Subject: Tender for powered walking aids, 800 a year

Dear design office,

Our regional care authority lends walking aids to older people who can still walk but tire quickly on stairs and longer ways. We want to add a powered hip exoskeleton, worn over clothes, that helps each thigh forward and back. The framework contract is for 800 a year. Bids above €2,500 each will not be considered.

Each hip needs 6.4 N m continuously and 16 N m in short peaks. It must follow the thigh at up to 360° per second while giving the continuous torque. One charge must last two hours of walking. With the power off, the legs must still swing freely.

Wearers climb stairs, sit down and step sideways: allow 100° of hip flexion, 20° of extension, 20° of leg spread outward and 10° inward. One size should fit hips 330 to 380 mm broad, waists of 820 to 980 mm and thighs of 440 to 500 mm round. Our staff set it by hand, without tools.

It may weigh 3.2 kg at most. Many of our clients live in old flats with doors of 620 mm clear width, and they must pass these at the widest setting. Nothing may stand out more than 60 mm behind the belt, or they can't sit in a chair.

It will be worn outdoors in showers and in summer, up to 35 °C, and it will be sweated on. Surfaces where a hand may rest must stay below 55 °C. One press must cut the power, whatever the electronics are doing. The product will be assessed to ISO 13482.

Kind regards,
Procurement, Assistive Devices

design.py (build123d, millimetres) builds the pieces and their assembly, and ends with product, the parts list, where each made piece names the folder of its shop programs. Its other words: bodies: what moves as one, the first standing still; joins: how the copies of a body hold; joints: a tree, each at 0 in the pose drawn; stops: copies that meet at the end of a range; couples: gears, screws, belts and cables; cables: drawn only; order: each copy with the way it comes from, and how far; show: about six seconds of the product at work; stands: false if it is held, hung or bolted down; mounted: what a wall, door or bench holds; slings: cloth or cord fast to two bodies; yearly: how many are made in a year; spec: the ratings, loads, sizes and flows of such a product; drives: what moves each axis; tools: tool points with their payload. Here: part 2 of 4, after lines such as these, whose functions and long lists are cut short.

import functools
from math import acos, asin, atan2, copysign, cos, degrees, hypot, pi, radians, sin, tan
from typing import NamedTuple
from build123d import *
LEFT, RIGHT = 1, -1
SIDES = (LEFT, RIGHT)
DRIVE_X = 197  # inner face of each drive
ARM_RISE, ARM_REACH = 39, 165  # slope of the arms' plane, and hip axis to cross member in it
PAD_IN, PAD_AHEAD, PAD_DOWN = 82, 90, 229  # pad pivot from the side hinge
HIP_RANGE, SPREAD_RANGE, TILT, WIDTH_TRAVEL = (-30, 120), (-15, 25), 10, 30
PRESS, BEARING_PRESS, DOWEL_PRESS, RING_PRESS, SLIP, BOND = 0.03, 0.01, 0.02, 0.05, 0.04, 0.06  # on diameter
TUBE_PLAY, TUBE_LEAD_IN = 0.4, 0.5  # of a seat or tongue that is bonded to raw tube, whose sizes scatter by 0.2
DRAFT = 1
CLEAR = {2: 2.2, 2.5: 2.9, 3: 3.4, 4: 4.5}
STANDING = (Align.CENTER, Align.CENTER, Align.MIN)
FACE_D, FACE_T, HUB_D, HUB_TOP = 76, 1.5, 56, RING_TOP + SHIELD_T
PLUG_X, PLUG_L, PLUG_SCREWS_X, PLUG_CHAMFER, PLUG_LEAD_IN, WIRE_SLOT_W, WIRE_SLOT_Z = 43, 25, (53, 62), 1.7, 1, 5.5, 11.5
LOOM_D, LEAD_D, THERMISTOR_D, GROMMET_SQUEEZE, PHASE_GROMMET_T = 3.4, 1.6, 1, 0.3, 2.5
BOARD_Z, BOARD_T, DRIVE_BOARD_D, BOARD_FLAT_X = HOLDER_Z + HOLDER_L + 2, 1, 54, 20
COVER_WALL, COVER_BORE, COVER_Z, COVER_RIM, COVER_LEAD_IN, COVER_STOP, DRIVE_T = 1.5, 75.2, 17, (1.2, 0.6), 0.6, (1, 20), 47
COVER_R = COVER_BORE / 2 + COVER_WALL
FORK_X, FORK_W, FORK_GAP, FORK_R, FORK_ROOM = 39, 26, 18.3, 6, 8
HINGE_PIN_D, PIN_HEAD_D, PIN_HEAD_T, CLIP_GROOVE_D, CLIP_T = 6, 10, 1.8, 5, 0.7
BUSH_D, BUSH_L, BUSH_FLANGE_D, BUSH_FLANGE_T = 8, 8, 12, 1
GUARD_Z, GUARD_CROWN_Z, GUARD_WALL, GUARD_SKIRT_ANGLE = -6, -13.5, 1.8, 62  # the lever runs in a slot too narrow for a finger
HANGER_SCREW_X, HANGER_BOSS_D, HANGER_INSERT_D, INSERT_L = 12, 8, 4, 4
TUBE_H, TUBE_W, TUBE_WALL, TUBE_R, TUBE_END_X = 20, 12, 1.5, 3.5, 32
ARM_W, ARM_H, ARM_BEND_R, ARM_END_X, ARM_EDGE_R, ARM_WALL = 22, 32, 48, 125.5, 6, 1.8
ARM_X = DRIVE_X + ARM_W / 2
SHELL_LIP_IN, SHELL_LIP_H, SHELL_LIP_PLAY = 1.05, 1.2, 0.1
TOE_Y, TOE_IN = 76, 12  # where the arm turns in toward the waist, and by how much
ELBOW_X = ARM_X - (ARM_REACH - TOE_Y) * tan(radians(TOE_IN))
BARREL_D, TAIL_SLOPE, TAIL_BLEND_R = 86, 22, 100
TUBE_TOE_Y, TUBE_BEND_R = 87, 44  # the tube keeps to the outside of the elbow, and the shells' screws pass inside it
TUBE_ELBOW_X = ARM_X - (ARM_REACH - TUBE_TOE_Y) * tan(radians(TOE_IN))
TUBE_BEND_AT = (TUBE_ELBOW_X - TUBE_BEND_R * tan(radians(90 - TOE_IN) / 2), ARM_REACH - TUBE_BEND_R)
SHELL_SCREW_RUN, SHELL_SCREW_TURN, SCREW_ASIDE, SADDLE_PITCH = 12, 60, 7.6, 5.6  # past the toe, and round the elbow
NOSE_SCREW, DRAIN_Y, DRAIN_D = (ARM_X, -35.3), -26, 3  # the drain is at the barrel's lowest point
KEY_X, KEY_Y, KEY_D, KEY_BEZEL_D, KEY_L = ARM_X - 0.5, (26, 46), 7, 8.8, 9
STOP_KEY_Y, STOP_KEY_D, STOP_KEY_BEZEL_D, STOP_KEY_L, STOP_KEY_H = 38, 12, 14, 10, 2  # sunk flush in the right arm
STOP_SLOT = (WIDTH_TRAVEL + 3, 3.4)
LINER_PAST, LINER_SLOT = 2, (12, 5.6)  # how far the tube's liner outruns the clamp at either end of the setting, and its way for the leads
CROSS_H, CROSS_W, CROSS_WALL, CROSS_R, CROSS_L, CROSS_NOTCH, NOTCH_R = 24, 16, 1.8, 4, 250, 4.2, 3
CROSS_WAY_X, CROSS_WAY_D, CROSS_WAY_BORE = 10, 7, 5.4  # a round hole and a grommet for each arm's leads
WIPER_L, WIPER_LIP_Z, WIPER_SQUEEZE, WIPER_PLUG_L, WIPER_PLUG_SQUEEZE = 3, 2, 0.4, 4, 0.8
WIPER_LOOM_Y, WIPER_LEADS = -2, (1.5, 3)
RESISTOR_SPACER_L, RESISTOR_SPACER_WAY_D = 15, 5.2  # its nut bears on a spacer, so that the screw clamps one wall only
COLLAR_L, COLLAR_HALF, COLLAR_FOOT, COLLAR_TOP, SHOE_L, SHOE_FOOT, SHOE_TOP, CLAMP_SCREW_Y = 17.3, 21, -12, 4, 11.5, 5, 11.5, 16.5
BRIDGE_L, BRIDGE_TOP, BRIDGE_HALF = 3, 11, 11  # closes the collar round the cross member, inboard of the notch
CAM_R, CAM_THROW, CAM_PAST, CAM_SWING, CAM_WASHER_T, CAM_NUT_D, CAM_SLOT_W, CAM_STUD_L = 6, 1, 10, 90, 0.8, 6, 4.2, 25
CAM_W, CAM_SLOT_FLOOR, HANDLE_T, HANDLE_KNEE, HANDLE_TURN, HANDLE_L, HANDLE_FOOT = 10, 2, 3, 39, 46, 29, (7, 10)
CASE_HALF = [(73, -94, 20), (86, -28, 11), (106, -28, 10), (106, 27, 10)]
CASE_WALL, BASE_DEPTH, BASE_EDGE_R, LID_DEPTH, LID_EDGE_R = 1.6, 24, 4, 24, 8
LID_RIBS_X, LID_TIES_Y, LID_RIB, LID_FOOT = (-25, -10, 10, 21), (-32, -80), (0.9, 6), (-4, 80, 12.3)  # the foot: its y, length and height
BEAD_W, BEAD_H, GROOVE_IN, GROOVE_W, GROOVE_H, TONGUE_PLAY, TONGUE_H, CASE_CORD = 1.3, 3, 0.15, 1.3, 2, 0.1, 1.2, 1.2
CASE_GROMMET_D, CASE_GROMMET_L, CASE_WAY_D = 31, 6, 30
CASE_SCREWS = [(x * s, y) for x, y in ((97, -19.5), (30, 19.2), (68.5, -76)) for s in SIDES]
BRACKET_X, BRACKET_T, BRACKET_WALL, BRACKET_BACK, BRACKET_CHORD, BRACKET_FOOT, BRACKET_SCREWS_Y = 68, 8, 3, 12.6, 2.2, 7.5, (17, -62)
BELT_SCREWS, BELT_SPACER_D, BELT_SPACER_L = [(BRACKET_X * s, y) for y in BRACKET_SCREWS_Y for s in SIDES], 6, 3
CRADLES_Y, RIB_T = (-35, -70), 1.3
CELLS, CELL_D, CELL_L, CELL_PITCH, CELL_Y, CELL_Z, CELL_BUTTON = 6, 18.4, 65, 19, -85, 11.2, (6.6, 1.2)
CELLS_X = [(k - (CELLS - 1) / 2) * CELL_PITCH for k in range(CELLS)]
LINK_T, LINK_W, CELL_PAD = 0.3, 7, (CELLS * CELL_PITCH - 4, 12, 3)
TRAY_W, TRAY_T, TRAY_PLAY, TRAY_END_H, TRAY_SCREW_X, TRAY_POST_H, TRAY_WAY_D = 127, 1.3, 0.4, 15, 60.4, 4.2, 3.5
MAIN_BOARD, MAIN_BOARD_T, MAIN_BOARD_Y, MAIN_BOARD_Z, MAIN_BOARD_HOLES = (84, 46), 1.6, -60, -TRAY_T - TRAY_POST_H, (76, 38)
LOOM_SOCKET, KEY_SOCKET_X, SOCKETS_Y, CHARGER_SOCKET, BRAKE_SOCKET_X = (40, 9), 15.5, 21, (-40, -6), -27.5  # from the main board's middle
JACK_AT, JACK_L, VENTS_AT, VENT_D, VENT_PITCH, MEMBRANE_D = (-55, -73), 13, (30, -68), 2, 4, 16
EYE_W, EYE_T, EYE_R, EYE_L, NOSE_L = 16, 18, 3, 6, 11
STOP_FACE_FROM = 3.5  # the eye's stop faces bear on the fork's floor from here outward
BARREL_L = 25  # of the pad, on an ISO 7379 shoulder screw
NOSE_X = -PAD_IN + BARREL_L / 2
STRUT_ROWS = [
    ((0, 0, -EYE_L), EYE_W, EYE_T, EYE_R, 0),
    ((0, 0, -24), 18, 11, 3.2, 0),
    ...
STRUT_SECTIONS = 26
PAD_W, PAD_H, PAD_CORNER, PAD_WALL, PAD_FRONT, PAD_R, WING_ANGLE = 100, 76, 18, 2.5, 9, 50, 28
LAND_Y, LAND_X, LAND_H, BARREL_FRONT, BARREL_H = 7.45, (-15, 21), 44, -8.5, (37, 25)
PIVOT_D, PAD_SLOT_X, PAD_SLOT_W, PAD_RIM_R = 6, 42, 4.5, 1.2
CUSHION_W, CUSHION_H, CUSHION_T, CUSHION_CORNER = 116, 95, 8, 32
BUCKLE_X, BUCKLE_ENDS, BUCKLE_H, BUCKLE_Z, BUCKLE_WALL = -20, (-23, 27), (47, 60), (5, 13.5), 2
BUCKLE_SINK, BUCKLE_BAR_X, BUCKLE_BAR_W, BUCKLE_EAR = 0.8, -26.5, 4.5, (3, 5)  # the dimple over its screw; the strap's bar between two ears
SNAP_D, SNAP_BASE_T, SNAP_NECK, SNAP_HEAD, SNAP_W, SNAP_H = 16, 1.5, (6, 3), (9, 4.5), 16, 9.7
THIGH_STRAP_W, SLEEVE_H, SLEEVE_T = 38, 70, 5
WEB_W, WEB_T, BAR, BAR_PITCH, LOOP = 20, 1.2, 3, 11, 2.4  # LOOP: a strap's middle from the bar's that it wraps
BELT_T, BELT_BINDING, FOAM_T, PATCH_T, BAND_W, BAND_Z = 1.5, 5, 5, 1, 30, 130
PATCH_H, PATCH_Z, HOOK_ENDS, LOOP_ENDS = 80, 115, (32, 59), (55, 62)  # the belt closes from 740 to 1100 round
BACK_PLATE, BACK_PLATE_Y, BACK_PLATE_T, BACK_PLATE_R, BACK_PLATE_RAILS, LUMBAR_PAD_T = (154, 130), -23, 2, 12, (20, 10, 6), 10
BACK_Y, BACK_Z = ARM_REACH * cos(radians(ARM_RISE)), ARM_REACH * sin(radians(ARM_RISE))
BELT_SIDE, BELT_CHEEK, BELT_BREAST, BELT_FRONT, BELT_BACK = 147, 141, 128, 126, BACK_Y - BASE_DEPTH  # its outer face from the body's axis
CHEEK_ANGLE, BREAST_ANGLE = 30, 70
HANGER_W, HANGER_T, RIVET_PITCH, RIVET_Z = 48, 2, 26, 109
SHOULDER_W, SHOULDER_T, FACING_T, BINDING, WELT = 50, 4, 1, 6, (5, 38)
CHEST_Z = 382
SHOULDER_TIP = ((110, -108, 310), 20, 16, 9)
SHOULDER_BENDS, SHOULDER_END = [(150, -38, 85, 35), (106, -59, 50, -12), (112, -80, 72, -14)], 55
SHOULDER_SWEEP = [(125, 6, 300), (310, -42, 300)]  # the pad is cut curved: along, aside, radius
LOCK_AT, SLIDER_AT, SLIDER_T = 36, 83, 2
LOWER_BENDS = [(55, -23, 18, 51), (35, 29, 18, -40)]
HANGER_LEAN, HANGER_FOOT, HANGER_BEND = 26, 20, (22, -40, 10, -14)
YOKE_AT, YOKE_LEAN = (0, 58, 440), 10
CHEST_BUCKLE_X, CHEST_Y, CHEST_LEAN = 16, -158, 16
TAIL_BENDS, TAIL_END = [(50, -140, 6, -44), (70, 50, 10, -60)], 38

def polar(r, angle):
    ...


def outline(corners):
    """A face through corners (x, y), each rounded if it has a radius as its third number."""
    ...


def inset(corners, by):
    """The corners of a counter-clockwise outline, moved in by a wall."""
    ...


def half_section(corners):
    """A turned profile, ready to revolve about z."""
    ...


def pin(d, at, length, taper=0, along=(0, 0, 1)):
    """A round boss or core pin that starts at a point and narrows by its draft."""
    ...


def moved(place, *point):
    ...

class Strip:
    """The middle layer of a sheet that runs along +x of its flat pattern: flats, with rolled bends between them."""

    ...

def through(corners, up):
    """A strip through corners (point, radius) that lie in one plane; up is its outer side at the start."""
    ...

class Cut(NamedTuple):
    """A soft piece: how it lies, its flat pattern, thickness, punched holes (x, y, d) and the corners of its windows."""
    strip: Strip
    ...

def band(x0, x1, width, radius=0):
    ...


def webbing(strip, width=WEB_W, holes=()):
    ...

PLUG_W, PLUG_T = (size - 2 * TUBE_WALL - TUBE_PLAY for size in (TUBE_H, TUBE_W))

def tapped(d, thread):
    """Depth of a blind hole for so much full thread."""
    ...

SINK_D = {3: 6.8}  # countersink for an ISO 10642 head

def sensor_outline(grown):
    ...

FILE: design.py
def make_encoder_board():
    with BuildPart() as board:
        extrude(sensor_outline(0), BOARD_T)
    return board.part


# ======== Arms, in their own plane ========
def tube_section(height, width, wall, radius):
    with BuildSketch() as sketch:
        RectangleRounded(height, width, radius)
        RectangleRounded(height - 2 * wall, width - 2 * wall, radius - wall, mode=Mode.SUBTRACT)
    return sketch.face()


STOP_SLOT_AT = Plane((BRACKET_X - WIDTH_TRAVEL / 2, ARM_REACH, 0), x_dir=(1, 0, 0), z_dir=(0, 1, 0))
ARM_SCREWS = [(ARM_X - TUBE_W / 2, y, 0) for y in PLUG_SCREWS_X]


def arm_path(start_y, end_x, toe_y=TOE_Y, elbow_x=ELBOW_X, radius=ARM_BEND_R):
    with BuildLine() as path:
        FilletPolyline((ARM_X, start_y), (ARM_X, toe_y), (elbow_x, ARM_REACH), (end_x, ARM_REACH), radius=radius)
    return path.wire()


def make_arm_tube():
    """Its upper and lower walls carry the hip's torque, and have no holes: the tongue's screws lie on its neutral axis."""
    with BuildPart() as tube:
        sweep(Plane((ARM_X, PLUG_X, 0), x_dir=(0, 0, 1), z_dir=(0, 1, 0)) * tube_section(TUBE_H, TUBE_W, TUBE_WALL, TUBE_R),
              arm_path(PLUG_X, TUBE_END_X, TUBE_TOE_Y, TUBE_ELBOW_X, TUBE_BEND_R))
        add([pin(CLEAR[3], at, TUBE_WALL, along=(1, 0, 0)) for at in ARM_SCREWS], mode=Mode.SUBTRACT)
        with BuildSketch(STOP_SLOT_AT):  # ends the width setting
            SlotOverall(*STOP_SLOT)
        extrude(amount=TUBE_W, mode=Mode.SUBTRACT)
    return tube.part


def make_tube_liner():
    """Bonded into the arm tube along all that slides through the clamp, against the wall that the shoe presses; it doubles the walls there."""
    start, end = COLLAR_X - WIDTH_TRAVEL - LINER_PAST, CROSS_L / 2 + LINER_PAST
    with BuildPart() as liner:
        with BuildSketch(Plane((start, ARM_REACH + TUBE_PLAY / 2, 0), x_dir=(0, 0, 1), z_dir=(1, 0, 0))):
            RectangleRounded(PLUG_W, PLUG_T, TUBE_R - TUBE_WALL)
            SlotOverall(*LINER_SLOT, mode=Mode.SUBTRACT)
        extrude(amount=end - start)
    return liner.part


WIPER_HOLES = [(0, WIPER_LOOM_Y, LOOM_D)] + [(way * WIPER_LEADS[0], WIPER_LEADS[1], LEAD_D) for way in (-1, 1)]


def make_tube_seal():
    """Plugs the arm tube's inner end round its leads, and wipes the cross member's bore: no rain comes along the tubes into the housing."""
    def section(z, width, height, radius, grown):
        return Pos(0, 0, z) * outline(band(-(width + grown) / 2, (width + grown) / 2, height + grown, radius + grown / 2))

    bore = CROSS_W - 2 * CROSS_WALL, CROSS_H - 2 * CROSS_WALL, CROSS_R - CROSS_WALL
    socket = TUBE_W - 2 * TUBE_WALL, TUBE_H - 2 * TUBE_WALL, TUBE_R - TUBE_WALL
    with BuildPart() as seal:
        loft([section(0, *bore, -1.6), section(WIPER_LIP_Z, *bore, WIPER_SQUEEZE), section(WIPER_L, *bore, -1.6)], ruled=True)
        loft([section(WIPER_L, *socket, WIPER_PLUG_SQUEEZE), section(WIPER_L + WIPER_PLUG_L - 1, *socket, WIPER_PLUG_SQUEEZE),
              section(WIPER_L + WIPER_PLUG_L, *socket, -0.6)], ruled=True)
        for x, y, d in WIPER_HOLES:
            with Locations((x, y)):
                Hole(d / 2)
    return seal.part


@functools.cache
def arm_body(wall):
    """Half of the arm above its parting: the drive's barrel running out into the elbow. With a wall: the room inside."""
    r, slope, half, lean = BARREL_D / 2, radians(TAIL_SLOPE), ARM_W / 2 - wall, BARREL_D * tan(radians(0.7))
    side = [(-r, -20), (2 * ARM_REACH, -20), (2 * ARM_REACH, ARM_H / 2),
            ((r - ARM_H / 2 * cos(slope)) / sin(slope), ARM_H / 2, TAIL_BLEND_R), (-r, r * tan(pi / 4 + slope / 2), r)]
    with BuildPart() as body:
        sweep(Plane.XZ.offset(BARREL_D) * Pos(ARM_X, 0) * outline([(-half, 0), (half, 0), (half - lean, BARREL_D),
                                                                   (lean - half, BARREL_D)]), arm_path(-BARREL_D, ARM_END_X - 5))
        extrude(Plane.YZ * outline(inset(side, wall)), 2 * ARM_X, mode=Mode.INTERSECT)
        fillet([e for e in body.edges() if max((e @ 0).Z, (e @ 1).Z) > 1 and e.center().X > ARM_END_X - 4 and is_crease(body.part, e)],
               ARM_EDGE_R - wall)
        with BuildSketch(Plane.XZ.offset(-2 * ARM_REACH)):  # the end wall, with its draft
            Polygon((0, -1), (ARM_END_X + wall, -1), (ARM_END_X + wall + lean, BARREL_D), (0, BARREL_D), align=None)
        extrude(amount=2 * ARM_REACH, mode=Mode.SUBTRACT)
    return body.part


def is_crease(part, edge):
    first, second = (f.normal_at(edge @ 0.5) for f in part.faces() if any(edge.is_same(e) for e in f.edges()))
    return first.dot(second) < 0.9


def arm_crest(y):
    """Height of the arm's sloping edge."""
    return (BARREL_D / 2 - y * sin(radians(TAIL_SLOPE))) / cos(radians(TAIL_SLOPE))


def key_seat(y, d, bezel_d, sunk):
    """Middle of a key's seat, the diameter of its hole, and that of its well."""
    return (KEY_X, y, round(arm_crest(y + bezel_d / 2) - sunk, 1)), d + 0.1, bezel_d + 0.4


KEY_SEATS = [key_seat(y, KEY_D, KEY_BEZEL_D, 0.4) for y in KEY_Y]
STOP_KEY_SEAT = key_seat(STOP_KEY_Y, STOP_KEY_D, STOP_KEY_BEZEL_D, STOP_KEY_H)
SHELL_BOSS_D, SHELL_HEAD_D, SHELL_HEAD_Z, NOSE_HEAD_Z = 7.6, 5.2, 12, 4
SHELL_SADDLES = [Pos(ARM_X, TUBE_TOE_Y) * Rot(0, 0, TOE_IN) * Pos(0, SHELL_SCREW_RUN),  # on the tube, with y along it
                 Pos(TUBE_BEND_AT) * Rot(0, 0, SHELL_SCREW_TURN) * Pos(TUBE_BEND_R, 0)]
SHELL_SCREWS = [tuple(moved(place, -SCREW_ASIDE, 0))[:2] for place in SHELL_SADDLES]
SHELL_FIXINGS = [(*at, TUBE_H / 2, SHELL_HEAD_Z) for at in SHELL_SCREWS] + [(*NOSE_SCREW, 0, NOSE_HEAD_Z)]  # x, y, foot of the boss, seat of the head


def arm_openings():
    """For the gear housing's flange, the drive cover and the tube."""
    half, top = TUBE_W / 2 + 0.15, TUBE_H / 2 + 0.15
    notch = outline([(ARM_REACH - half - 0.15, -2), (ARM_REACH + half + 0.15, -2), (ARM_REACH + half, top, TUBE_R),
                     (ARM_REACH - half, top, TUBE_R)])
    return [pin(FACE_D + 0.1, (ARM_X - 6.5, 0, 0), 8, along=(-1, 0, 0)),
            pin(2 * COVER_R + 0.6, (ARM_X + 6.5, 0, 0), 8, along=(1, 0, 0)),
            Solid.extrude(Plane.YZ.offset(ARM_END_X - 1) * notch, (2 * ARM_WALL + 1, 0, 0))]


def arm_rim(outside, inside, height):
    """A band that stands on the shells' parting face, between two depths under the skin; both its sides have the walls' draft."""
    slab = pin(4 * ARM_X, (0, 0, 0), height)
    return (arm_body(outside) & slab) - (arm_body(inside) & slab).mirror(Plane.XY.offset(height / 2))


def arm_shell(keys, way):
    """One half of an arm's clamshell, above (1) or below (-1) the parting.

    The half with the keys' seats has the inserts and a lip; the other has the screws' wells, the drain and a rebate for the lip.
    """
    with BuildPart() as fittings:
        for x, y, foot, _ in SHELL_FIXINGS:
            add(pin(SHELL_BOSS_D - 0.6 * bool(keys), (x, y, foot), BARREL_D / 2, -0.6))
        for place in SHELL_SADDLES:  # a rib on either side of each screw sits on the tube
            with BuildSketch(place):
                with GridLocations(0, SADDLE_PITCH, 1, 2):
                    Rectangle(ARM_W + TUBE_W / 2, RIB_T - 0.3)
            extrude(amount=ARM_H, taper=-0.5)
            with BuildSketch(place):
                Rectangle(TUBE_W + 0.6, 2 * SHELL_BOSS_D)
            extrude(amount=TUBE_H / 2, taper=0.6, mode=Mode.SUBTRACT)
        with BuildSketch(Pos(NOSE_SCREW[0], NOSE_SCREW[1] - 6)):
            Rectangle(RIB_T, 6)
        extrude(amount=BARREL_D / 2, taper=-0.5)
        with Locations((DRIVE_X + COVER_Z - COVER_STOP[0] / 2, 0, COVER_R - 0.5)):  # the drive cover's rim stops on this rib
            Box(*COVER_STOP, ARM_EDGE_R, align=STANDING)
        for (x, y, z), _, well_d in keys:
            add(pin(well_d + 2, (x, y, z - ARM_WALL), 2 * ARM_EDGE_R, -DRAFT))
    with BuildPart() as shell:
        add(arm_body(0))
        add(arm_body(ARM_WALL) - fittings.part, mode=Mode.SUBTRACT)
        if keys:
            add(arm_rim(SHELL_LIP_IN, ARM_WALL - 0.05, SHELL_LIP_H).mirror(Plane.XY))
        else:
            add(arm_rim(SHELL_LIP_IN - SHELL_LIP_PLAY, ARM_WALL + 2 * SHELL_LIP_PLAY, SHELL_LIP_H + 2 * SHELL_LIP_PLAY), mode=Mode.SUBTRACT)
        add(arm_openings(), mode=Mode.SUBTRACT)
        for x, y, foot, seat in SHELL_FIXINGS:
            if keys:
                add(pin(3.5, (x, y, foot), INSERT_L + 0.4), mode=Mode.SUBTRACT)
                if not foot:  # the tall boss is cored to the wall
                    add(pin(3.1, (x, y, foot), BARREL_D / 2, 0.5) & arm_body(ARM_WALL), mode=Mode.SUBTRACT)
            else:
                add([pin(CLEAR[2.5], (x, y, foot), seat), pin(SHELL_HEAD_D, (x, y, seat), BARREL_D / 2, -0.6)], mode=Mode.SUBTRACT)
        for (x, y, z), hole_d, well_d in keys:
            add([pin(well_d, (x, y, z), 2 * ARM_EDGE_R, -DRAFT), pin(hole_d, (x, y, z - 3), 4)], mode=Mode.SUBTRACT)
        if not keys:
            add(pin(DRAIN_D, (ARM_X, DRAIN_Y, 0), BARREL_D / 2), mode=Mode.SUBTRACT)
        if way < 0:
            mirror(about=Plane.XY, mode=Mode.REPLACE)
    return shell.part


def make_key_shell():
    return arm_shell(KEY_SEATS, 1)


def make_screw_shell():
    return arm_shell([], -1)


def make_right_key_shell():
    """The right arm's tube and drive are the left one's, turned over; its shells are mirrored, so that key and wells face as on the left."""
    return arm_shell([STOP_KEY_SEAT], -1)


def make_right_screw_shell():
    return arm_shell([], 1)


# ======== Cross member and lumbar housing ========
COLLAR_X = CROSS_L / 2 - COLLAR_L
NOTCH_X = COLLAR_X + BRIDGE_L + 0.1

def make_cross_member():
    with BuildPart() as member:
        extrude(Plane.YZ * tube_section(CROSS_W, CROSS_H, CROSS_WALL, CROSS_R), CROSS_L / 2, both=True)
        add([pin(CROSS_WAY_D, (side * CROSS_WAY_X, 0, 0), CROSS_H, along=(0, 0, -1)) for side in SIDES], mode=Mode.SUBTRACT)
        with Locations(Plane.XZ):  # for the brake resistor, whose heat sink it is
            Hole(CLEAR[3] / 2)
        add(pin(RESISTOR_SPACER_WAY_D, (0, 0, 0), CROSS_W, along=(0, -1, 0)), mode=Mode.SUBTRACT)
        add([pin(CLEAR[3], (side * BRACKET_X, 0, 0), CROSS_W, along=(0, 1, 0)) for side in SIDES], mode=Mode.SUBTRACT)
        with BuildSketch():  # a notch at each end lets the shoe onto the arm tube
            with Locations(*[(side * (NOTCH_X + CROSS_W), CROSS_NOTCH + CROSS_W) for side in SIDES]):
                RectangleRounded(2 * CROSS_W, 2 * CROSS_W, NOTCH_R)
        extrude(amount=CROSS_H, both=True, mode=Mode.SUBTRACT)
    return member.part


def cross_seat(play=TUBE_PLAY):
    return outline(band(-(CROSS_W + play) / 2, (CROSS_W + play) / 2, CROSS_H + play, CROSS_R))


def collar_seat():
    """The cross member lies on its floor, with epoxy at the other three sides."""
    return Pos(TUBE_PLAY / 2, 0) * cross_seat()


def collar_outline():
    edge = [(BRIDGE_TOP, BRIDGE_HALF, 6), (COLLAR_TOP, COLLAR_HALF), (-5, COLLAR_HALF, 5), (COLLAR_FOOT, CROSS_H / 2, 8)]
    with BuildSketch() as sketch:
        add(outline(edge + [(x, -y, *r) for x, y, *r in edge[::-1]]))
        add(collar_seat(), mode=Mode.SUBTRACT)
    return sketch.face()


def shoe_room():
    return outline(band(COLLAR_TOP, 2 * BRIDGE_TOP, 3 * COLLAR_HALF))


def shoe_outline():
    with BuildSketch() as sketch:
        add(outline([(SHOE_FOOT, -COLLAR_HALF), (SHOE_TOP, -COLLAR_HALF, 1), (SHOE_TOP, COLLAR_HALF, 1), (SHOE_FOOT, COLLAR_HALF)]))
        RectangleRounded(TUBE_W, TUBE_H + 0.1, TUBE_R + 0.05, mode=Mode.SUBTRACT)
    return sketch.face()


CLAMP_Z = (BRIDGE_L + COLLAR_L) / 2
CLAMP_SCREWS = [(way * CLAMP_SCREW_Y, CLAMP_Z) for way in (1, -1)]


def clamp_half(profile, middle, length, hole_d):
    with BuildPart() as half:
        extrude(Pos(0, 0, middle) * profile, length / 2, both=True)
        with Locations(Plane.YZ), Locations(*CLAMP_SCREWS):
            Hole(hole_d / 2)
    return half.part


def make_collar():
    """The clamp's fixed half, bonded round the end of the cross member. Its bridge leads the hip's torque into the closed tube."""
    with BuildPart() as ring:
        add(clamp_half(collar_outline(), COLLAR_L / 2, COLLAR_L, 4))
        chamfer([edge for end in ring.faces().filter_by(Plane.XY) for edge in end.inner_wires()[0].edges()], TUBE_LEAD_IN)
        extrude(Pos(0, 0, BRIDGE_L) * shoe_room(), COLLAR_L, mode=Mode.SUBTRACT)
    return ring.part


def make_lock_shoe():
    """The clamp's loose half: it presses the arm tube over its whole width and both corners, with 2 kN."""
    return clamp_half(shoe_outline(), CLAMP_Z, SHOE_L, CLEAR[4])


CAM_CENTRE = polar(CAM_THROW, 180 - CAM_PAST)  # shut, it stands past dead centre
CAM_PIVOT_X = SHOE_TOP + CAM_WASHER_T + CAM_R - CAM_CENTRE[0]
HANDLE_X = SHOE_TOP + 2.2 + HANDLE_T / 2 - CAM_PIVOT_X  # and its handle lies on the head of the setting screw
HANDLE_END = Pos(HANDLE_X, -HANDLE_KNEE) * Rot(0, 0, -90 - HANDLE_TURN) * Pos(HANDLE_L, 0)


def cam_outline():
    """Eccentric and handle, about the pivot."""
    half, mitre = HANDLE_T / 2, HANDLE_T / 2 * tan(radians(HANDLE_TURN / 2))
    with BuildSketch() as sketch:
        add(outline([(HANDLE_X - half, 0), (HANDLE_X - half, mitre - HANDLE_KNEE, 4),
                     *[(*tuple(moved(HANDLE_END, 0, way * half))[:2], 1.2) for way in (-1, 1)],
                     (HANDLE_X + half, -mitre - HANDLE_KNEE, 4 + HANDLE_T), (HANDLE_X + half, -3 * CAM_R, 20), (CAM_THROW, 0)]))
        with Locations(CAM_CENTRE):
            Circle(CAM_R)
        fillet(sketch.vertices().sort_by_distance((0, -CAM_R, 0))[0], 4)
    return sketch.face()


def cam_foot():
    return (cam_outline() & HANDLE_END * outline(band(-HANDLE_FOOT[0], 1, 2 * HANDLE_T))).face()


def cam_slot():
    """Room for the stud, seen from the shoe; its floor ends the swing."""
    with BuildSketch() as sketch:
        SlotCenterPoint((CAM_R / 2, 0), (-CAM_THROW, 0), CAM_SLOT_W)
    return Plane.YZ * sketch.face()


def cam_lever(side):
    with BuildPart() as lever:
        extrude(cam_outline(), CAM_W / 2, both=True)
        extrude(cam_foot(), CAM_W / 2 + HANDLE_FOOT[1], dir=(0, 0, -1))  # the finger's hold, under the housing's shoulder
        Hole(CAM_NUT_D / 2)
        extrude(Pos(CAM_SLOT_FLOOR, 0) * cam_slot(), 2 * CAM_R, dir=(-1, 0, 0), mode=Mode.SUBTRACT)
        if side == RIGHT:
            mirror(about=Plane.XZ, mode=Mode.REPLACE)
    return lever.part


def make_left_cam_lever():
    return cam_lever(LEFT)


def make_right_cam_lever():
    return cam_lever(RIGHT)


FLOOR_Z, BRACKET_SEAT = BASE_DEPTH - CASE_WALL, Rot(0, 0, ARM_RISE - 90)
BRACKET_HEEL, BRACKET_TOE = (y + way * BRACKET_T / 2 for y, way in zip(BRACKET_SCREWS_Y, (1, -1)))
BRACKET_THREAD = 6.5


def bracket_window():
    """A triangle between the ring, the foot and the stay."""
    corner, along = moved(BRACKET_SEAT, -CROSS_W / 2 - BRACKET_WALL, CROSS_R - CROSS_H / 2), moved(BRACKET_SEAT, 0, 1)
    foot = FLOOR_Z - BRACKET_CHORD
    return [(corner.X, corner.Y, 2.6), (corner.X + (foot - corner.Y) * along.X / along.Y, foot, 2.6), (BRACKET_TOE + 3, foot, 2.6)]


def bracket_profile():
    knee, _, tip = inset(bracket_window(), -BRACKET_CHORD)
    top = FLOOR_Z - BRACKET_FOOT
    with BuildSketch() as sketch:
        add(BRACKET_SEAT * outline(band(-CROSS_W / 2 - BRACKET_WALL, BRACKET_BACK, CROSS_H + 2 * BRACKET_WALL, CROSS_R + BRACKET_WALL)))
        add(outline([(0, 0), (CROSS_H / 2, 0), (BRACKET_HEEL, top - 2, 4), (BRACKET_HEEL, FLOOR_Z, 1), (BRACKET_TOE, FLOOR_Z, 1),
                     (BRACKET_TOE, top, 2), (knee[0] + (tip[0] - knee[0]) * (top - knee[1]) / (tip[1] - knee[1]), top, 4), knee[:2]]))
        for side in SIDES:
            fillet(sketch.vertices().sort_by_distance((side * (CROSS_H / 2 + BRACKET_WALL), 3.5, 0))[0], 3.2)
        add([BRACKET_SEAT * cross_seat(), outline(bracket_window())], mode=Mode.SUBTRACT)
    return sketch.face()


def make_belt_bracket():
    """Bonded round the cross member and screwed to the back plate, so that no plastic carries the hips' reaction; x is up, y toward the belt.

    It is slid on dry, and goes over the epoxy for its own width only.
    """
    with BuildPart() as bracket:
        extrude(bracket_profile(), BRACKET_T / 2, both=True)
        ends = bracket.faces().filter_by(Plane.XY)
        chamfer([edge for end in ends for edge in end.inner_wires().sort_by_distance((0, 0, 0))[0].edges()], TUBE_LEAD_IN)
        add([pin(4, (y, FLOOR_Z, 0), tapped(4, BRACKET_THREAD), along=(0, -1, 0)) for y in BRACKET_SCREWS_Y], mode=Mode.SUBTRACT)
        add(pin(3, (0, 0, 0), 2 * BRACKET_BACK, along=moved(BRACKET_SEAT, 1, 0)), mode=Mode.SUBTRACT)  # for the stop screw
    return bracket.part


def make_case_grommet():
    """Seals the housing's end round the cross member."""
    with BuildPart() as plug:
        Cylinder(CASE_GROMMET_D / 2, CASE_GROMMET_L, align=STANDING)
        extrude(cross_seat(-GROMMET_SQUEEZE), CASE_GROMMET_L, mode=Mode.SUBTRACT)
    return plug.part


CASE = CASE_HALF + [(-x, y, r) for x, y, r in CASE_HALF[::-1]]


@functools.cache
def case_body(way, wall):
    """The lumbar base (1) or lid (-1) from the parting on; with a wall: the room inside."""
    depth, edge = (BASE_DEPTH, BASE_EDGE_R) if way > 0 else (LID_DEPTH, LID_EDGE_R)
    with BuildPart() as body:
        extrude(outline(inset(CASE, wall)), depth - wall, taper=1.5)
        fillet(body.faces().sort_by(Axis.Z)[-1].edges(), edge - wall)
        if way < 0:
            mirror(about=Plane.XY, mode=Mode.REPLACE)
    return body.part


def rib(centre, size, way, foot):
    """A drafted rib that stands in the base (1) or lid (-1), from a height above the parting to the floor."""
    with BuildPart() as web:
        with BuildSketch(Plane((*centre, way * foot), x_dir=(1, 0, 0), z_dir=(0, 0, way))):
            Rectangle(*size)
        extrude(amount=BASE_DEPTH, taper=-0.5)
    return web.part


CASE_SCREW_D, CASE_BOSS_D, CASE_HEAD_D, CASE_HEAD_Z, CASE_PILOT_D, CASE_PILOT_L = 2.9, 8.4, 5.8, 3, 2.4, 11.5
TRAY_SCREWS = [(side * TRAY_SCREW_X, y) for y in CRADLES_Y for side in SIDES]


def collar_ways():
    return [pin(CASE_WAY_D, (side * (COLLAR_X - 8), 0, 0), 10, along=(side, 0, 0)) for side in SIDES]


def case_joint(width, height):
    """Groove or tongue along the housing's rim."""
    with BuildPart() as joint:
        with BuildSketch():
            add(outline(inset(CASE, GROOVE_IN - width / 2)))
            add(outline(inset(CASE, GROOVE_IN + width / 2)), mode=Mode.SUBTRACT)
        extrude(amount=height)
    return joint.part


def case_half(way, fittings):
    """The base has a groove for the sealing cord in its bead, the lid a tongue that presses it."""
    with BuildPart() as half:
        add(case_body(way, 0))
        extrude(outline(inset(CASE, -BEAD_W)), BEAD_H, dir=(0, 0, way))
        add(case_body(way, CASE_WALL).cut(*fittings), mode=Mode.SUBTRACT)
        if way > 0:
            add(case_joint(GROOVE_W, GROOVE_H), mode=Mode.SUBTRACT)
        else:
            add(case_joint(GROOVE_W - 2 * TONGUE_PLAY, TONGUE_H))
        add(collar_ways(), mode=Mode.SUBTRACT)
    return half.part


def make_lumbar_base():
    cells = [pin(CELL_D + 0.1, (x, CELL_Y, CELL_Z), CELL_L, along=(0, 1, 0)) for x in CELLS_X]
    cradles = [rib((0, y), (2 * TRAY_SCREW_X, RIB_T), 1, CELL_Z + 4).cut(*cells) for y in CRADLES_Y]
    bosses = [pin(2 * CASE_SCREW_D, (x, y, 0), BASE_DEPTH, -0.6) for x, y in CASE_SCREWS + TRAY_SCREWS]
    with BuildPart() as base:
        add(case_half(1, cradles + bosses))
        for x, y in CASE_SCREWS + TRAY_SCREWS:  # each boss is cored from both ends
            add([pin(CASE_PILOT_D, (x, y, 0), CASE_PILOT_L, 0.5),
                 pin(3.6, (x, y, BASE_DEPTH), BASE_DEPTH - CASE_PILOT_L - CASE_WALL, DRAFT, (0, 0, -1))], mode=Mode.SUBTRACT)
        with Locations(*BELT_SCREWS):
            Hole((BELT_SPACER_D - RING_PRESS) / 2)
    return base.part


MAIN_BOARD_SCREWS = [(a * MAIN_BOARD_HOLES[0] / 2, b * MAIN_BOARD_HOLES[1] / 2) for a in (-1, 1) for b in (-1, 1)]
LID_RIB_L = LID_FOOT[0] - CASE_HALF[0][1]
VENTS = [VENTS_AT] + [tuple(c + v for c, v in zip(VENTS_AT, polar(VENT_PITCH, 60 * k))) for k in range(6)]


def make_lumbar_lid():
    """Its ribs bridge the main board from the lower wall to a foot on the cross member, which takes the push of a chair's back."""
    down, (thick, deep), (foot_y, foot_l, foot_z) = (0, 0, -1), LID_RIB, LID_FOOT
    edge, first, last = LID_DEPTH - CASE_WALL - deep, LID_RIBS_X[0], LID_RIBS_X[-1]
    ribs = [rib((x, foot_y - LID_RIB_L / 2), (thick, LID_RIB_L), -1, edge) for x in LID_RIBS_X]
    ribs += [rib(((first + last) / 2, y), (last - first, thick), -1, edge) for y in LID_TIES_Y]
    ribs += [rib((0, foot_y), (foot_l, thick), -1, foot_z)]
    with BuildPart() as lid:
        add(case_half(-1, ribs + [pin(CASE_BOSS_D, (x, y, 0), LID_DEPTH, -0.6, down) for x, y in CASE_SCREWS]))
        for x, y in CASE_SCREWS:  # from behind, so that the lid comes off with the belt in place
            add([pin(3.2, (x, y, 0), CASE_HEAD_Z, along=down), pin(CASE_HEAD_D, (x, y, -CASE_HEAD_Z), LID_DEPTH, -0.6, down)],
                mode=Mode.SUBTRACT)
        with Locations(JACK_AT):
            Hole(8.2 / 2)
        with Locations(*VENTS):  # for the sounder; a membrane shuts them against water
            Hole(VENT_D / 2)
    return lid.part


PACK_MIDDLE, TRAY_L = CELL_Y + CELL_L / 2, CELL_L + 2 * (LINK_T + TRAY_PLAY + RIB_T)
TAB_WAYS = [(x, CELL_Y + 1.2) for x in (CELLS_X[0], CELLS_X[-1])]
LINK_WAYS = [(x + CELL_PITCH / 2, PACK_MIDDLE + (-1) ** k * (CELL_L / 2 - 1.2)) for k, x in enumerate(CELLS_X[:-1])]


def make_cell_tray():
    """Clamps the cells in the base's cradles, covers their ends, and carries both boards, so that every plug is mated with the lid off."""
    with BuildPart() as tray:
        with BuildSketch(Pos(0, PACK_MIDDLE)):
            RectangleRounded(TRAY_W, TRAY_L, 4)
        extrude(amount=-TRAY_T)
        with BuildSketch(Pos(0, PACK_MIDDLE)):
            with GridLocations(0, TRAY_L - RIB_T, 1, 2):
                Rectangle(CELLS * CELL_PITCH - 8, RIB_T)
        extrude(amount=TRAY_END_H, taper=0.5)
        add([pin(4.8, (x, MAIN_BOARD_Y + y, 0), -MAIN_BOARD_Z, DRAFT, (0, 0, -1)) for x, y in MAIN_BOARD_SCREWS])
        for places, d in (([(x, MAIN_BOARD_Y + y) for x, y in MAIN_BOARD_SCREWS], 1.75), (TRAY_SCREWS, 3.2), (TAB_WAYS + LINK_WAYS, TRAY_WAY_D)):
            with Locations(*places):
                Hole(d / 2)
    return tray.part


def make_main_board():
    with BuildPart() as board:
        with BuildSketch():
            RectangleRounded(*MAIN_BOARD, 3)
            with Locations(*MAIN_BOARD_SCREWS):
                Circle(2.4 / 2, mode=Mode.SUBTRACT)
            with Locations(*[(side * (LOOM_SOCKET[0] - 4.6), LOOM_SOCKET[1]) for side in SIDES]):  # pegs of the looms' Micro-Fit sockets
                Circle(3 / 2, mode=Mode.SUBTRACT)
        extrude(amount=MAIN_BOARD_T)
    return board.part


def link(length):
    with BuildPart() as strip:
        with BuildSketch():
            RectangleRounded(length, LINK_W, 1)
        extrude(amount=LINK_T)
    return strip.part


def make_cell_link():
    return link(CELL_PITCH + LINK_W)


def make_cell_tab():
    return link(2 * LINK_W)


# ======== Strut and thigh pad ========
def eye_top():
    """Corners (x, z) along the top of the strut's eye. Each end is a face that lies flat on the fork's floor at one end of the travel."""
    inward, outward = ([moved(Rot(0, angle, 0), copysign(x, angle), 0, FORK_ROOM) for x in (STOP_FACE_FROM, EYE_T / 2)]
                       for angle in SPREAD_RANGE)
    return [(p.X, p.Z) for p in inward[::-1] + outward]


@functools.cache
def strut_sections():
    """Planes and sizes along the strut's sweep, at even steps."""
    path = Edge.make_spline([Vector(row[0]) for row in STRUT_ROWS], [Vector(0, 0, -1), Vector(-1, 0, 0)])
    marks = [0] + [min(range(201), key=lambda k: (path @ (k / 200) - Vector(row[0])).length) / 200 for row in STRUT_ROWS[1:-1]] + [1]
    sections = []
    for t in (k / (STRUT_SECTIONS - 1) for k in range(STRUT_SECTIONS)):
        k = min(sum(m <= t for m in marks), len(marks) - 1) - 1
        u = (t - marks[k]) / (marks[k + 1] - marks[k])
        (_, *sizes, turn), (_, *next_sizes, next_turn) = STRUT_ROWS[k:k + 2]
        face, along = Vector(polar(1, -turn - u * (next_turn - turn))), path % t
        sections.append((Plane(path @ t, x_dir=face - along * face.dot(along), z_dir=along),
                         *(a + u * u * (3 - 2 * u) * (b - a) for a, b in zip(sizes, next_sizes))))
    return sections


@functools.cache
def strut_casting(nose_stock=0):
    faces = [plane * outline(band(-thick / 2, thick / 2, width, radius)) for plane, width, thick, radius in strut_sections()]
    with BuildPart() as strut:
        loft(faces)
        extrude(faces[0], EYE_L + FORK_ROOM, dir=(0, 0, 1))
        extrude(faces[-1], NOSE_L + nose_stock, dir=(-1, 0, 0))
    return strut.part


NOSE_THREAD = 11


def make_left_strut():
    top = eye_top()
    with BuildPart() as strut:
        add(strut_casting())
        with BuildSketch(Plane.XZ):
            Polygon(*top, (top[-1][0], 2 * FORK_ROOM), (top[0][0], 2 * FORK_ROOM), align=None)
            Circle(BUSH_D / 2)
        extrude(amount=EYE_W, both=True, mode=Mode.SUBTRACT)
        add(pin(5, (NOSE_X, -PAD_AHEAD, -PAD_DOWN), tapped(5, NOSE_THREAD), along=(1, 0, 0)), mode=Mode.SUBTRACT)
    return strut.part


def mirrored(part):
    with BuildPart() as other:
        add(part)
        mirror(about=Plane.YZ, mode=Mode.REPLACE)
    return other.part


def make_right_strut():
    return mirrored(make_left_strut())


PIN_R, CLIP_Z = (HINGE_PIN_D - SLIP) / 2, -FORK_W - 0.1
HINGE_PIN_PROFILE = [(0, CLIP_Z - 2), (PIN_R, CLIP_Z - 2, 0.4), (PIN_R, CLIP_Z - CLIP_T - 0.1), (CLIP_GROOVE_D / 2, CLIP_Z - CLIP_T - 0.1),
                     (CLIP_GROOVE_D / 2, CLIP_Z), (PIN_R, CLIP_Z), (PIN_R, 0), (PIN_HEAD_D / 2, 0), (PIN_HEAD_D / 2, PIN_HEAD_T, 0.6),
                     (0, PIN_HEAD_T)]


def make_hinge_pin():
    """It slips into the fork and is set in retaining compound, so that the ears carry no hoop stress."""
    with BuildPart() as hinge_pin:
        revolve(half_section(HINGE_PIN_PROFILE))
    return hinge_pin.part


def behind_pad(depth, height=2 * PAD_H):
    """All that lies behind the pad's front by more than a depth."""
    peak = PAD_FRONT + PAD_R - (PAD_R - depth) / cos(radians(WING_ANGLE))
    far = peak + PAD_W * tan(radians(WING_ANGLE))
    with BuildPart() as region:
        extrude(outline([(0, peak, PAD_R - depth), (PAD_W, far), (PAD_W, PAD_W), (-PAD_W, PAD_W), (-PAD_W, far)]), height / 2, both=True)
    return region.part


def frustum(back, front):
    """A drafted block between two rounded rectangles (y, x0, x1, height, radius) that face forward."""
    with BuildPart() as block:
        loft([Plane.XZ.offset(-y) * outline(band(x0, x1, height, radius)) for y, x0, x1, height, radius in (back, front)], ruled=True)
    return block.part


def pad_bumps(wall):
    """The land that the strut's end stops on, and the barrel that turns on the pivot."""
    back, half = 24, BARREL_L / 2 - 0.4 - wall
    land = frustum((back, LAND_X[0] - 8 + wall, LAND_X[1] + 8 - wall, LAND_H + 26 - 2.6 * wall, 16 - wall),
                   (LAND_Y + wall, LAND_X[0] + wall, LAND_X[1] - wall, LAND_H - 2 * wall, 9 - wall))
    with BuildPart() as barrel:
        extrude(Plane.YZ * outline(inset([(back + wall, -BARREL_H[0] / 2), (back + wall, BARREL_H[0] / 2),
                                          (BARREL_FRONT, BARREL_H[1] / 2, 9), (BARREL_FRONT, -BARREL_H[1] / 2, 9)], wall)), BARREL_L,
                both=True)
        add(frustum((back + 1, -half - 0.3, half + 0.3, PAD_H, 0), (BARREL_FRONT - 1, -half + 0.12, half - 0.12, PAD_H, 0)),
            mode=Mode.INTERSECT)
    return [land, barrel.part]


def pad_slot():
    return frustum(*[(y, PAD_SLOT_X - PAD_SLOT_W / 2 - g, PAD_SLOT_X + PAD_SLOT_W / 2 + g, THIGH_STRAP_W + 1.5 + 2 * g, 1.2)
                     for y, g in ((35, -0.15), (15, 0.15))])


def pad_moulding():
    with BuildPart() as pad:
        add(frustum((40, -PAD_W / 2 - 0.3, PAD_W / 2 + 0.3, PAD_H + 0.6, PAD_CORNER),
                    (0, -PAD_W / 2 + 0.3, PAD_W / 2 - 0.3, PAD_H - 0.6, PAD_CORNER)))
        add(behind_pad(0), mode=Mode.INTERSECT)
        front = pad.faces().filter_by(lambda face: face.normal_at().Y < -0.5).edges()
        fillet([edge for edge in front if is_crease(pad.part, edge)], PAD_RIM_R)
        add(pad_bumps(0))
        add([behind_pad(PAD_WALL), *pad_bumps(PAD_WALL), pad_slot()], mode=Mode.SUBTRACT)
    return pad.part


def make_pad_shell():
    with BuildPart() as pad:
        add(pad_moulding())
        add(pin(PIVOT_D + 0.1, (-BARREL_L, 0, 0), 2 * BARREL_L, along=(1, 0, 0)), mode=Mode.SUBTRACT)
        with Locations(BUCKLE * Pos(0, 0, -PAD_WALL) * Rot(180, 0, 0)):
            CounterSinkHole(CLEAR[3] / 2, SINK_D[3] / 2, PAD_WALL + 1, 90)
    return pad.part


def buckle_body(wall):
    (tail, nose), near, far = BUCKLE_ENDS, BUCKLE_H[1] / 2, BUCKLE_H[0] / 2
    with BuildPart() as body:
        plan = [(tail, -far, 4), (-4, -near, 30), (nose, -near, 11), (nose, near, 11), (-4, near, 30), (tail, far, 4)]
        extrude(Pos(0, 0, BUCKLE_Z[0]) * outline(inset(plan, wall)), BUCKLE_Z[1] - BUCKLE_Z[0] - wall, taper=4)
        fillet(body.faces().sort_by(Axis.Z)[-1].edges(), 3 - wall)
    return body.part


BAR_H, BAR_END = 2 * LOOP - WEB_T, BUCKLE_BAR_X + BAR / 2


def make_thigh_buckle():
    """A grip on the fastener, which two ribs keep from turning; the strap is sewn round the bar at its end."""
    inner, bar_out = THIGH_STRAP_W / 2 + 0.5, BAR_END - BUCKLE_BAR_W
    keys = [rib((way * (SNAP_W + RIB_T + 0.3) / 2, 0), (RIB_T, SNAP_W - 2), 1, SNAP_H - 2.5) for way in (-1, 1)]
    with BuildPart() as buckle:
        add(buckle_body(0))
        with BuildSketch(Plane.XY.offset(BUCKLE_Z[0])):
            for way in (-1, 1):
                add(Pos(0, way * (inner + BUCKLE_EAR[0] / 2)) * outline(band(bar_out, BUCKLE_ENDS[0] + 4, BUCKLE_EAR[0], 0.8)))
        extrude(amount=BUCKLE_EAR[1], taper=2)
        with BuildSketch(Plane.XZ):
            add(Pos(0, BUCKLE_Z[0]) * outline([(bar_out, 0), (BAR_END, 0), (BAR_END - 0.2, BAR_H, 1.3), (bar_out + 0.2, BAR_H, 1.3)]))
        extrude(amount=inner + 1, both=True)
        add(buckle_body(BUCKLE_WALL).cut(pin(11, (0, 0, SNAP_H), BUCKLE_Z[1], -DRAFT), *keys), mode=Mode.SUBTRACT)
        fillet(buckle.edges().filter_by(GeomType.CIRCLE).filter_by(lambda e: e.is_closed).sort_by(Axis.Z)[-1], 0.6)
        with Locations((0, 0, BUCKLE_Z[1])):
            CounterSinkHole(CLEAR[3] / 2, 6.72 / 2 + BUCKLE_SINK, counter_sink_angle=90)
    return buckle.part


# ======== Belt, about the middle of the hip axis ========
def facing(angle, distance, z=0):
    """An upright plane round the body, turned from the left side toward the front; its x runs toward the back by way of the left."""
    return Rot(0, 0, 90 - angle) * Pos(0, -distance, z) * Rot(90, 0, 0)


def round_body(faces, lift, before, after, z=0):
    """A strip along upright planes (angle, distance, radius of the bend into it); it starts and ends so far from its first and last corner."""
    corners = []
    for (a, d, _), (b, e, radius) in zip(faces, faces[1:]):
        turn = radians(a - b)
        corners.append((moved(facing(a, d + lift, z), (e + lift - (d + lift) * cos(turn)) / sin(turn), 0), radius + lift))
    first, last = facing(faces[0][0], 0), facing(faces[-1][0], 0)
    return through([(corners[0][0] - moved(first, before, 0), 0), *corners, (corners[-1][0] + moved(last, after, 0), 0)],
                   moved(first, 0, 0, 1))


LAP = BELT_T + FOAM_T + 2 * PATCH_T  # the right wing lies so far outside the left
BELT_FACES = [  # from the tip of the left wing round the back to the tip of the right wing
    (180 - BREAST_ANGLE, BELT_BREAST - LAP, 0), (90, BELT_FRONT - LAP, 131), (BREAST_ANGLE, BELT_BREAST - LAP, 131),
    (CHEEK_ANGLE, BELT_CHEEK, 45), (0, BELT_SIDE, 55), (-90, BELT_BACK, 68), (-180, BELT_SIDE, 68), (-180 - CHEEK_ANGLE, BELT_CHEEK, 55),
    (-180 - BREAST_ANGLE, BELT_BREAST, 45), (-270, BELT_FRONT, 131 + LAP), (BREAST_ANGLE - 360, BELT_BREAST, 131 + LAP),
]
LEFT_CHEEK, BELT_REAR, RIGHT_CHEEK, BELT_LAP = 3, 5, 7, 9  # their places in that list
CHEEK_X = 17  # middle of the flat that carries hanger and webbing


def belt_cut(lift, thick, margin, holes, windows=()):
    strip = round_body(BELT_FACES, lift, 58, 68)
    side_l, side_r, front_l, front_r, rear = (sum(strip.span(k)) / 2 for k in (LEFT_CHEEK, RIGHT_CHEEK, 1, BELT_LAP, BELT_REAR))
    lower = [(0, 62, 30), (side_l, 52, 900), (rear - 165, 52, 110), (rear - 85, 4, 110), (rear + 85, 4, 110), (rear + 165, 52, 110),
             (side_r, 52, 900), (strip.length, 52, 40)]  # deep at the back
    upper = [(strip.length, 174, 40), (side_r + 55, 160, 900), (side_l, 158, 900), (0, 177, 30)]
    middle = strip.flat(Vector(0, BELT_BACK, BACK_Z), BELT_REAR)
    return Cut(strip, inset(lower + upper, margin), thick, [(*tuple(strip.flat(point, k))[:2], d) for k, point, d in holes],
               [[(middle.X + x, middle.Y + y, r) for x, y, r in window] for window in windows])


def rivet_places(side):
    """The two rivets of a hanger, on the belt's outer face."""
    cheek = facing(90 - side * (90 - CHEEK_ANGLE), BELT_CHEEK, RIVET_Z)
    return [cheek * Pos(side * (CHEEK_X + way * RIVET_PITCH / 2), 0) for way in (-1, 1)]


def rivet_holes(d):
    return [(k, place.position, d) for k, side in ((LEFT_CHEEK, LEFT), (RIGHT_CHEEK, RIGHT)) for place in rivet_places(side)]


def back_plate_corners(side, bottom, top):
    """The back plate's outline in the lumbar housing's frame, moved in by so much at each edge."""
    x, low, high = BACK_PLATE[0] / 2 - side, BACK_PLATE_Y - BACK_PLATE[1] / 2 + bottom, BACK_PLATE_Y + BACK_PLATE[1] / 2 - top
    return [(a, b, BACK_PLATE_R) for a, b in ((-x, low), (x, low), (x, high), (-x, high))]


def make_back_plate():
    """Lies inside the belt's shell, and spreads the hips' reaction over the belt's whole depth."""
    with BuildPart() as plate:
        with BuildSketch():
            add(outline(back_plate_corners(0, 0, 0)))
            add(outline(back_plate_corners(*BACK_PLATE_RAILS)), mode=Mode.SUBTRACT)
            with Locations(*BELT_SCREWS):
                Circle(CLEAR[4] / 2, mode=Mode.SUBTRACT)
        extrude(amount=BACK_PLATE_T)
    return plate.part


def lumbar_pad_cut():
    """Covers the back plate and its screws"""
    return Cut(Strip(Pos()), back_plate_corners(0, 0, 0), LUMBAR_PAD_T)


def belt_shell_cut():
    """The lining stands out round it, for a bound edge"""
    screws = [(BELT_REAR, Vector(x, BELT_BACK, BACK_Z + y), BELT_SPACER_D + 0.2) for x, y in BELT_SCREWS]
    return belt_cut(-BELT_T / 2, BELT_T, BELT_BINDING, screws + rivet_holes(4.2))


def belt_lining_cut():
    """Back plate and lumbar pad go in through its window when all is sewn."""
    return belt_cut(-BELT_T - FOAM_T / 2, FOAM_T, 0, rivet_holes(8), [back_plate_corners(-1, -1, -1)])


def patch_cut(faces, lift, ends):
    strip = round_body(faces, lift, *ends, PATCH_Z)
    return Cut(strip, band(0, strip.length, PATCH_H, 10), PATCH_T)


def hook_patch_cut():
    """Hook tape inside the tip of the right wing, sewn through lining and shell"""
    return patch_cut(BELT_FACES[-3:], -BELT_T - FOAM_T - PATCH_T / 2, HOOK_ENDS)


def loop_patch_cut():
    """Loop pile on webbing, sewn on the outside of the left wing; it runs on as a tongue inside the right one, for larger waists"""
    (_, _, side_r), (_, _, cheek_r) = BELT_FACES[RIGHT_CHEEK:RIGHT_CHEEK + 2]
    tongue = [(180, BELT_SIDE - LAP, 0), (180 - CHEEK_ANGLE, BELT_CHEEK - LAP, side_r - LAP), (*BELT_FACES[0][:2], cheek_r - LAP)]
    return patch_cut(tongue + BELT_FACES[1:3], PATCH_T / 2, LOOP_ENDS)


def side_band_cut(side):
    """The band that holds the top of a hanger against the belt."""
    breast = (BREAST_ANGLE, BELT_BREAST - LAP * (side == LEFT), 0)
    return webbing(round_body([breast, (CHEEK_ANGLE, BELT_CHEEK + HANGER_T, 45), (0, BELT_SIDE, 55)], WEB_T / 2, 26, 40, BAND_Z), BAND_W)

def hanger_cut():
    """Coated webbing from the hip guard up to the belt."""
    guard = Pos(DRIVE_X + GUARD_CROWN_Z - HANGER_T / 2, 0, 0) * Rot(HANGER_LEAN, 0, 0) * Rot(0, -90, 0) * Rot(180, 0, 0)
    strip = Strip(guard * Pos(-HANGER_FOOT,
                              0)).run(HANGER_FOOT + HANGER_BEND[0]).bend(*HANGER_BEND[1:]).land(facing(CHEEK_ANGLE, BELT_CHEEK + HANGER_T / 2), 12)
    rivets = [strip.flat(place.position) for place in rivet_places(LEFT)]
    screws = [strip.flat(Vector(DRIVE_X, *polar(way * HANGER_SCREW_X, ARM_RISE)), 0) for way in (-1, 1)]
    top, rise = strip.flat(moved(facing(CHEEK_ANGLE, BELT_CHEEK, RIVET_Z + 10), CHEEK_X - 5,
                                 0)), (rivets[1] - rivets[0]).normalized() * (HANGER_W / 2)
    head = sorted([top - rise, top + rise], key=lambda p: p.Y)
    corners = [(0, -HANGER_W / 2 + 3, 18), *[(p.X, p.Y, 4) for p in head], (0, HANGER_W / 2 - 3, 18)]
    return Cut(strip, corners, HANGER_T, [(p.X, p.Y, 4.2) for p in rivets] + [(p.X, p.Y, CLEAR[3]) for p in screws])


# ======== Harness, about the middle of the hip axis ========
def standing(point, turn, lean, slant=0):
    """A plane on the body with its x upward: turned from the front toward the left, leaning forward, and slanting in itself."""
    return Pos(point) * Rot(0, 0, turn) * Rot(90 + lean, 0, 0) * Rot(0, 0, 90 + slant)


SHOULDER_START = standing(*SHOULDER_TIP)
YOKE = Pos(YOKE_AT) * Rot(YOKE_LEAN - 90, 0, 0) * Rot(0, 0, 90)  # between the shoulder blades, x downward
WEB_LIFT = SHOULDER_T / 2 + FACING_T + WEB_T / 2
LOCK = SHOULDER_START * Pos(LOCK_AT, 0, WEB_LIFT + LOOP) * Rot(0, 0, 180)  # the left ladder lock, x downward
WRAP = (BAR + WEB_T) / 2  # a strap's middle from the bar's, along the pull
TIGHT = 1.8  # radius of a strap's middle round a bar


def round_bar(strip, way):
    return strip.run(WRAP).bend(way * 90, TIGHT).run(2 * LOOP).bend(way * 90, TIGHT).run(WRAP)


def sewn_loop(bar, tail=18):
    """A strap's end, folded round a bar and sewn down; it leaves along -x of the bar, underneath."""
    slope = degrees(asin((2 * LOOP - WEB_T - 0.3) / tail))
    strip = Strip(bar * Pos(-4, 0, LOOP) * Rot(180, 0, 0) * Rot(0, slope, 0) * Pos(-tail, 0))
    return round_bar(strip.run(tail).bend(slope, 6).run(4), 1)


def threaded(lock, tail):
    """A strap's free end, led round the middle bar of a ladder lock; it leaves along +x of the lock, underneath."""
    return round_bar(Strip(lock * Pos(BAR_PITCH + tail, 0, LOOP) * Rot(0, 180, 0)).run(tail), 1)


@functools.cache
def shoulder_strip():
    strip = Strip(SHOULDER_START)
    for run, *bend in SHOULDER_BENDS:
        strip.run(run).bend(*bend)
    return strip.land(YOKE * Pos(0, 0, -(SHOULDER_T + BELT_T) / 2 - FACING_T), 60).run(SHOULDER_END)


def shoulder_cut(lift, thick, margin):
    strip, half = Strip(SHOULDER_START * Pos(0, 0, lift)).follow(shoulder_strip(), lift), SHOULDER_W / 2 - margin
    end = strip.flat(moved(shoulder_strip().flats[-1], shoulder_strip().length, 0)).X
    line = [(margin, 4, half - 9), *SHOULDER_SWEEP, (end - margin, 0, 8)]
    edges = [[(x, y + way * (half - 5 * (k == 0)), r) for k, (x, y, r) in enumerate(line)] for way in (-1, 1)]
    return Cut(strip, edges[0] + edges[1][::-1], thick)


def shoulder_pad_cut():
    return shoulder_cut(0, SHOULDER_T, 0)


def shoulder_facing_cut():
    return shoulder_cut((SHOULDER_T + FACING_T) / 2, FACING_T, BINDING)


def upper_strap_cut():
    strip = sewn_loop(LOCK).follow(shoulder_strip(), WEB_LIFT, 0, 1)
    knee, end = strip.span(3)[1] + 35, strip.span(4)[0] + 20
    edges = [[(0, y), (knee, y, 300), (end, y - 15)] for y in (-WEB_W / 2, WEB_W / 2)]
    return Cut(strip, edges[0] + edges[1][::-1], WEB_T)


def welt_place():
    """Across the left facing, at the end of the upper strap."""
    cut, ((x0, y0, _), (x1, y1, _)) = upper_strap_cut(), SHOULDER_SWEEP
    end = moved(cut.strip.flats[-1], max(corner[0] for corner in cut.corners) + WELT[0] / 2, 0)
    x = shoulder_strip().flat(end, 1).X
    return shoulder_strip().flats[1] * Pos(x, y0 + (y1 - y0) * (x - x0) / (x1 - x0), WEB_LIFT)


def welt_cut():
    """The seam that the upper strap's end is sewn into."""
    return Cut(Strip(Pos()), band(-WELT[0] / 2, WELT[0] / 2, WELT[1]), WEB_T)


def lower_strap_cut():
    strip = threaded(LOCK, 26)
    for run, *bend in LOWER_BENDS:
        strip.run(run).bend(*bend)
    strip.land(facing(CHEEK_ANGLE, BELT_CHEEK + WEB_T / 2), 18)
    return webbing(strip.run(moved(strip.flats[-1], strip.length, 0).Z - BAND_Z - 8))


def yoke_cut():
    """Joins the shoulder pads between the shoulder blades"""
    edge = [(-45, 75, 14), (0, 75, 20), (45, 22, 30), (95, 22, 12)]
    return Cut(Strip(YOKE), [(x, -y, r) for x, y, r in edge] + edge[::-1], BELT_T)


BACK_LOCK = YOKE * Pos(70, 0, BELT_T / 2 + WEB_T / 2 + LOOP)


def yoke_tab_cut():
    return webbing(sewn_loop(BACK_LOCK).run(45))


def back_strap_cut():
    strip = threaded(BACK_LOCK, 45).land(facing(-90, BELT_BACK + WEB_T / 2), 60)
    return webbing(strip.run(moved(strip.flats[-1], strip.length, 0).Z - BACK_Z - 30))


SLIDER = SHOULDER_START * Pos(SLIDER_AT, 0, WEB_LIFT + WEB_T / 2)  # on the left upper strap
CHEST_BUCKLE = Pos(CHEST_BUCKLE_X, CHEST_Y, CHEST_Z) * Rot(90 + CHEST_LEAN, 0, 0)
CHEST_BAR_X = 19  # the buckle's bars from its middle


def chest_strap_cut(side):
    """From the buckle to a slider. The right one has the free end, and is drawn as the left."""
    bar = Pos(side * CHEST_BUCKLE_X - CHEST_BUCKLE_X, 0, 0) * CHEST_BUCKLE * Pos(CHEST_BAR_X, 0) * Rot(0, 0, 180)
    tail = Strip(bar * Pos(0, 0, LOOP) * Rot(0, 180, 0))
    for run, *bend in TAIL_BENDS:
        tail.run(run).bend(*bend)
    strip = (sewn_loop(bar) if side == LEFT else round_bar(tail.run(TAIL_END).back(), 1)).land(SLIDER * Pos(0, 0, SLIDER_T + WEB_T / 2), 25)
    return webbing(strip.run(strip.flat(SLIDER.position).X + 12 - strip.length))


# ======== Thigh cushions and straps, in the pad's frame ========
def wing(way):
    """The front of the pad's outer (1) or inner (-1) wing, at its root."""
    return Pos(0, PAD_FRONT + PAD_R) * Rot(0, 0, way * WING_ANGLE) * Pos(0, -PAD_R) * Rot(90, 0, 0)


BUCKLE = wing(-1) * Pos(BUCKLE_X, 0)
PAD_BAR = wing(1) * Pos((PAD_SLOT_X + PAD_SLOT_W / 2 - wing(1).position.X) / cos(radians(WING_ANGLE)) + BAR / 2, 0, -PAD_WALL / 2)
TAB_KNEE, ADJUSTER_TURN = 14, 40
ADJUSTER = PAD_BAR * Pos(TAB_KNEE, 0, -LOOP) * Rot(0, ADJUSTER_TURN, 0) * Pos(9, 0, LOOP)
BUCKLE_BAR = BUCKLE * Pos(BUCKLE_BAR_X, 0, BUCKLE_Z[0] + BAR_H / 2)
THIGH_CORNERS = [(-86, 76, 25), (-74, 140, 50), (-5, 178, 55), (80, 140, 55)]  # round the back of the thigh
SEWN_TAIL, THIGH_TAIL, SLEEVE_ENDS = (32, 12), 48, (30, 24)  # the strap lets out and takes in for thighs of 400 to 560


def cushion_cut():
    sunk = PAD_WALL + CUSHION_T / 2
    leg = CUSHION_W / 2 + (PAD_R - sunk) * (tan(radians(WING_ANGLE)) - radians(WING_ANGLE))
    start = wing(-1) * Pos((PAD_R - sunk) * tan(radians(WING_ANGLE)) - leg, 0, -sunk)
    strip = Strip(start).run(leg).bend(-2 * WING_ANGLE, PAD_R - sunk).run(leg)
    return Cut(strip, band(0, strip.length, CUSHION_H, CUSHION_CORNER), CUSHION_T)
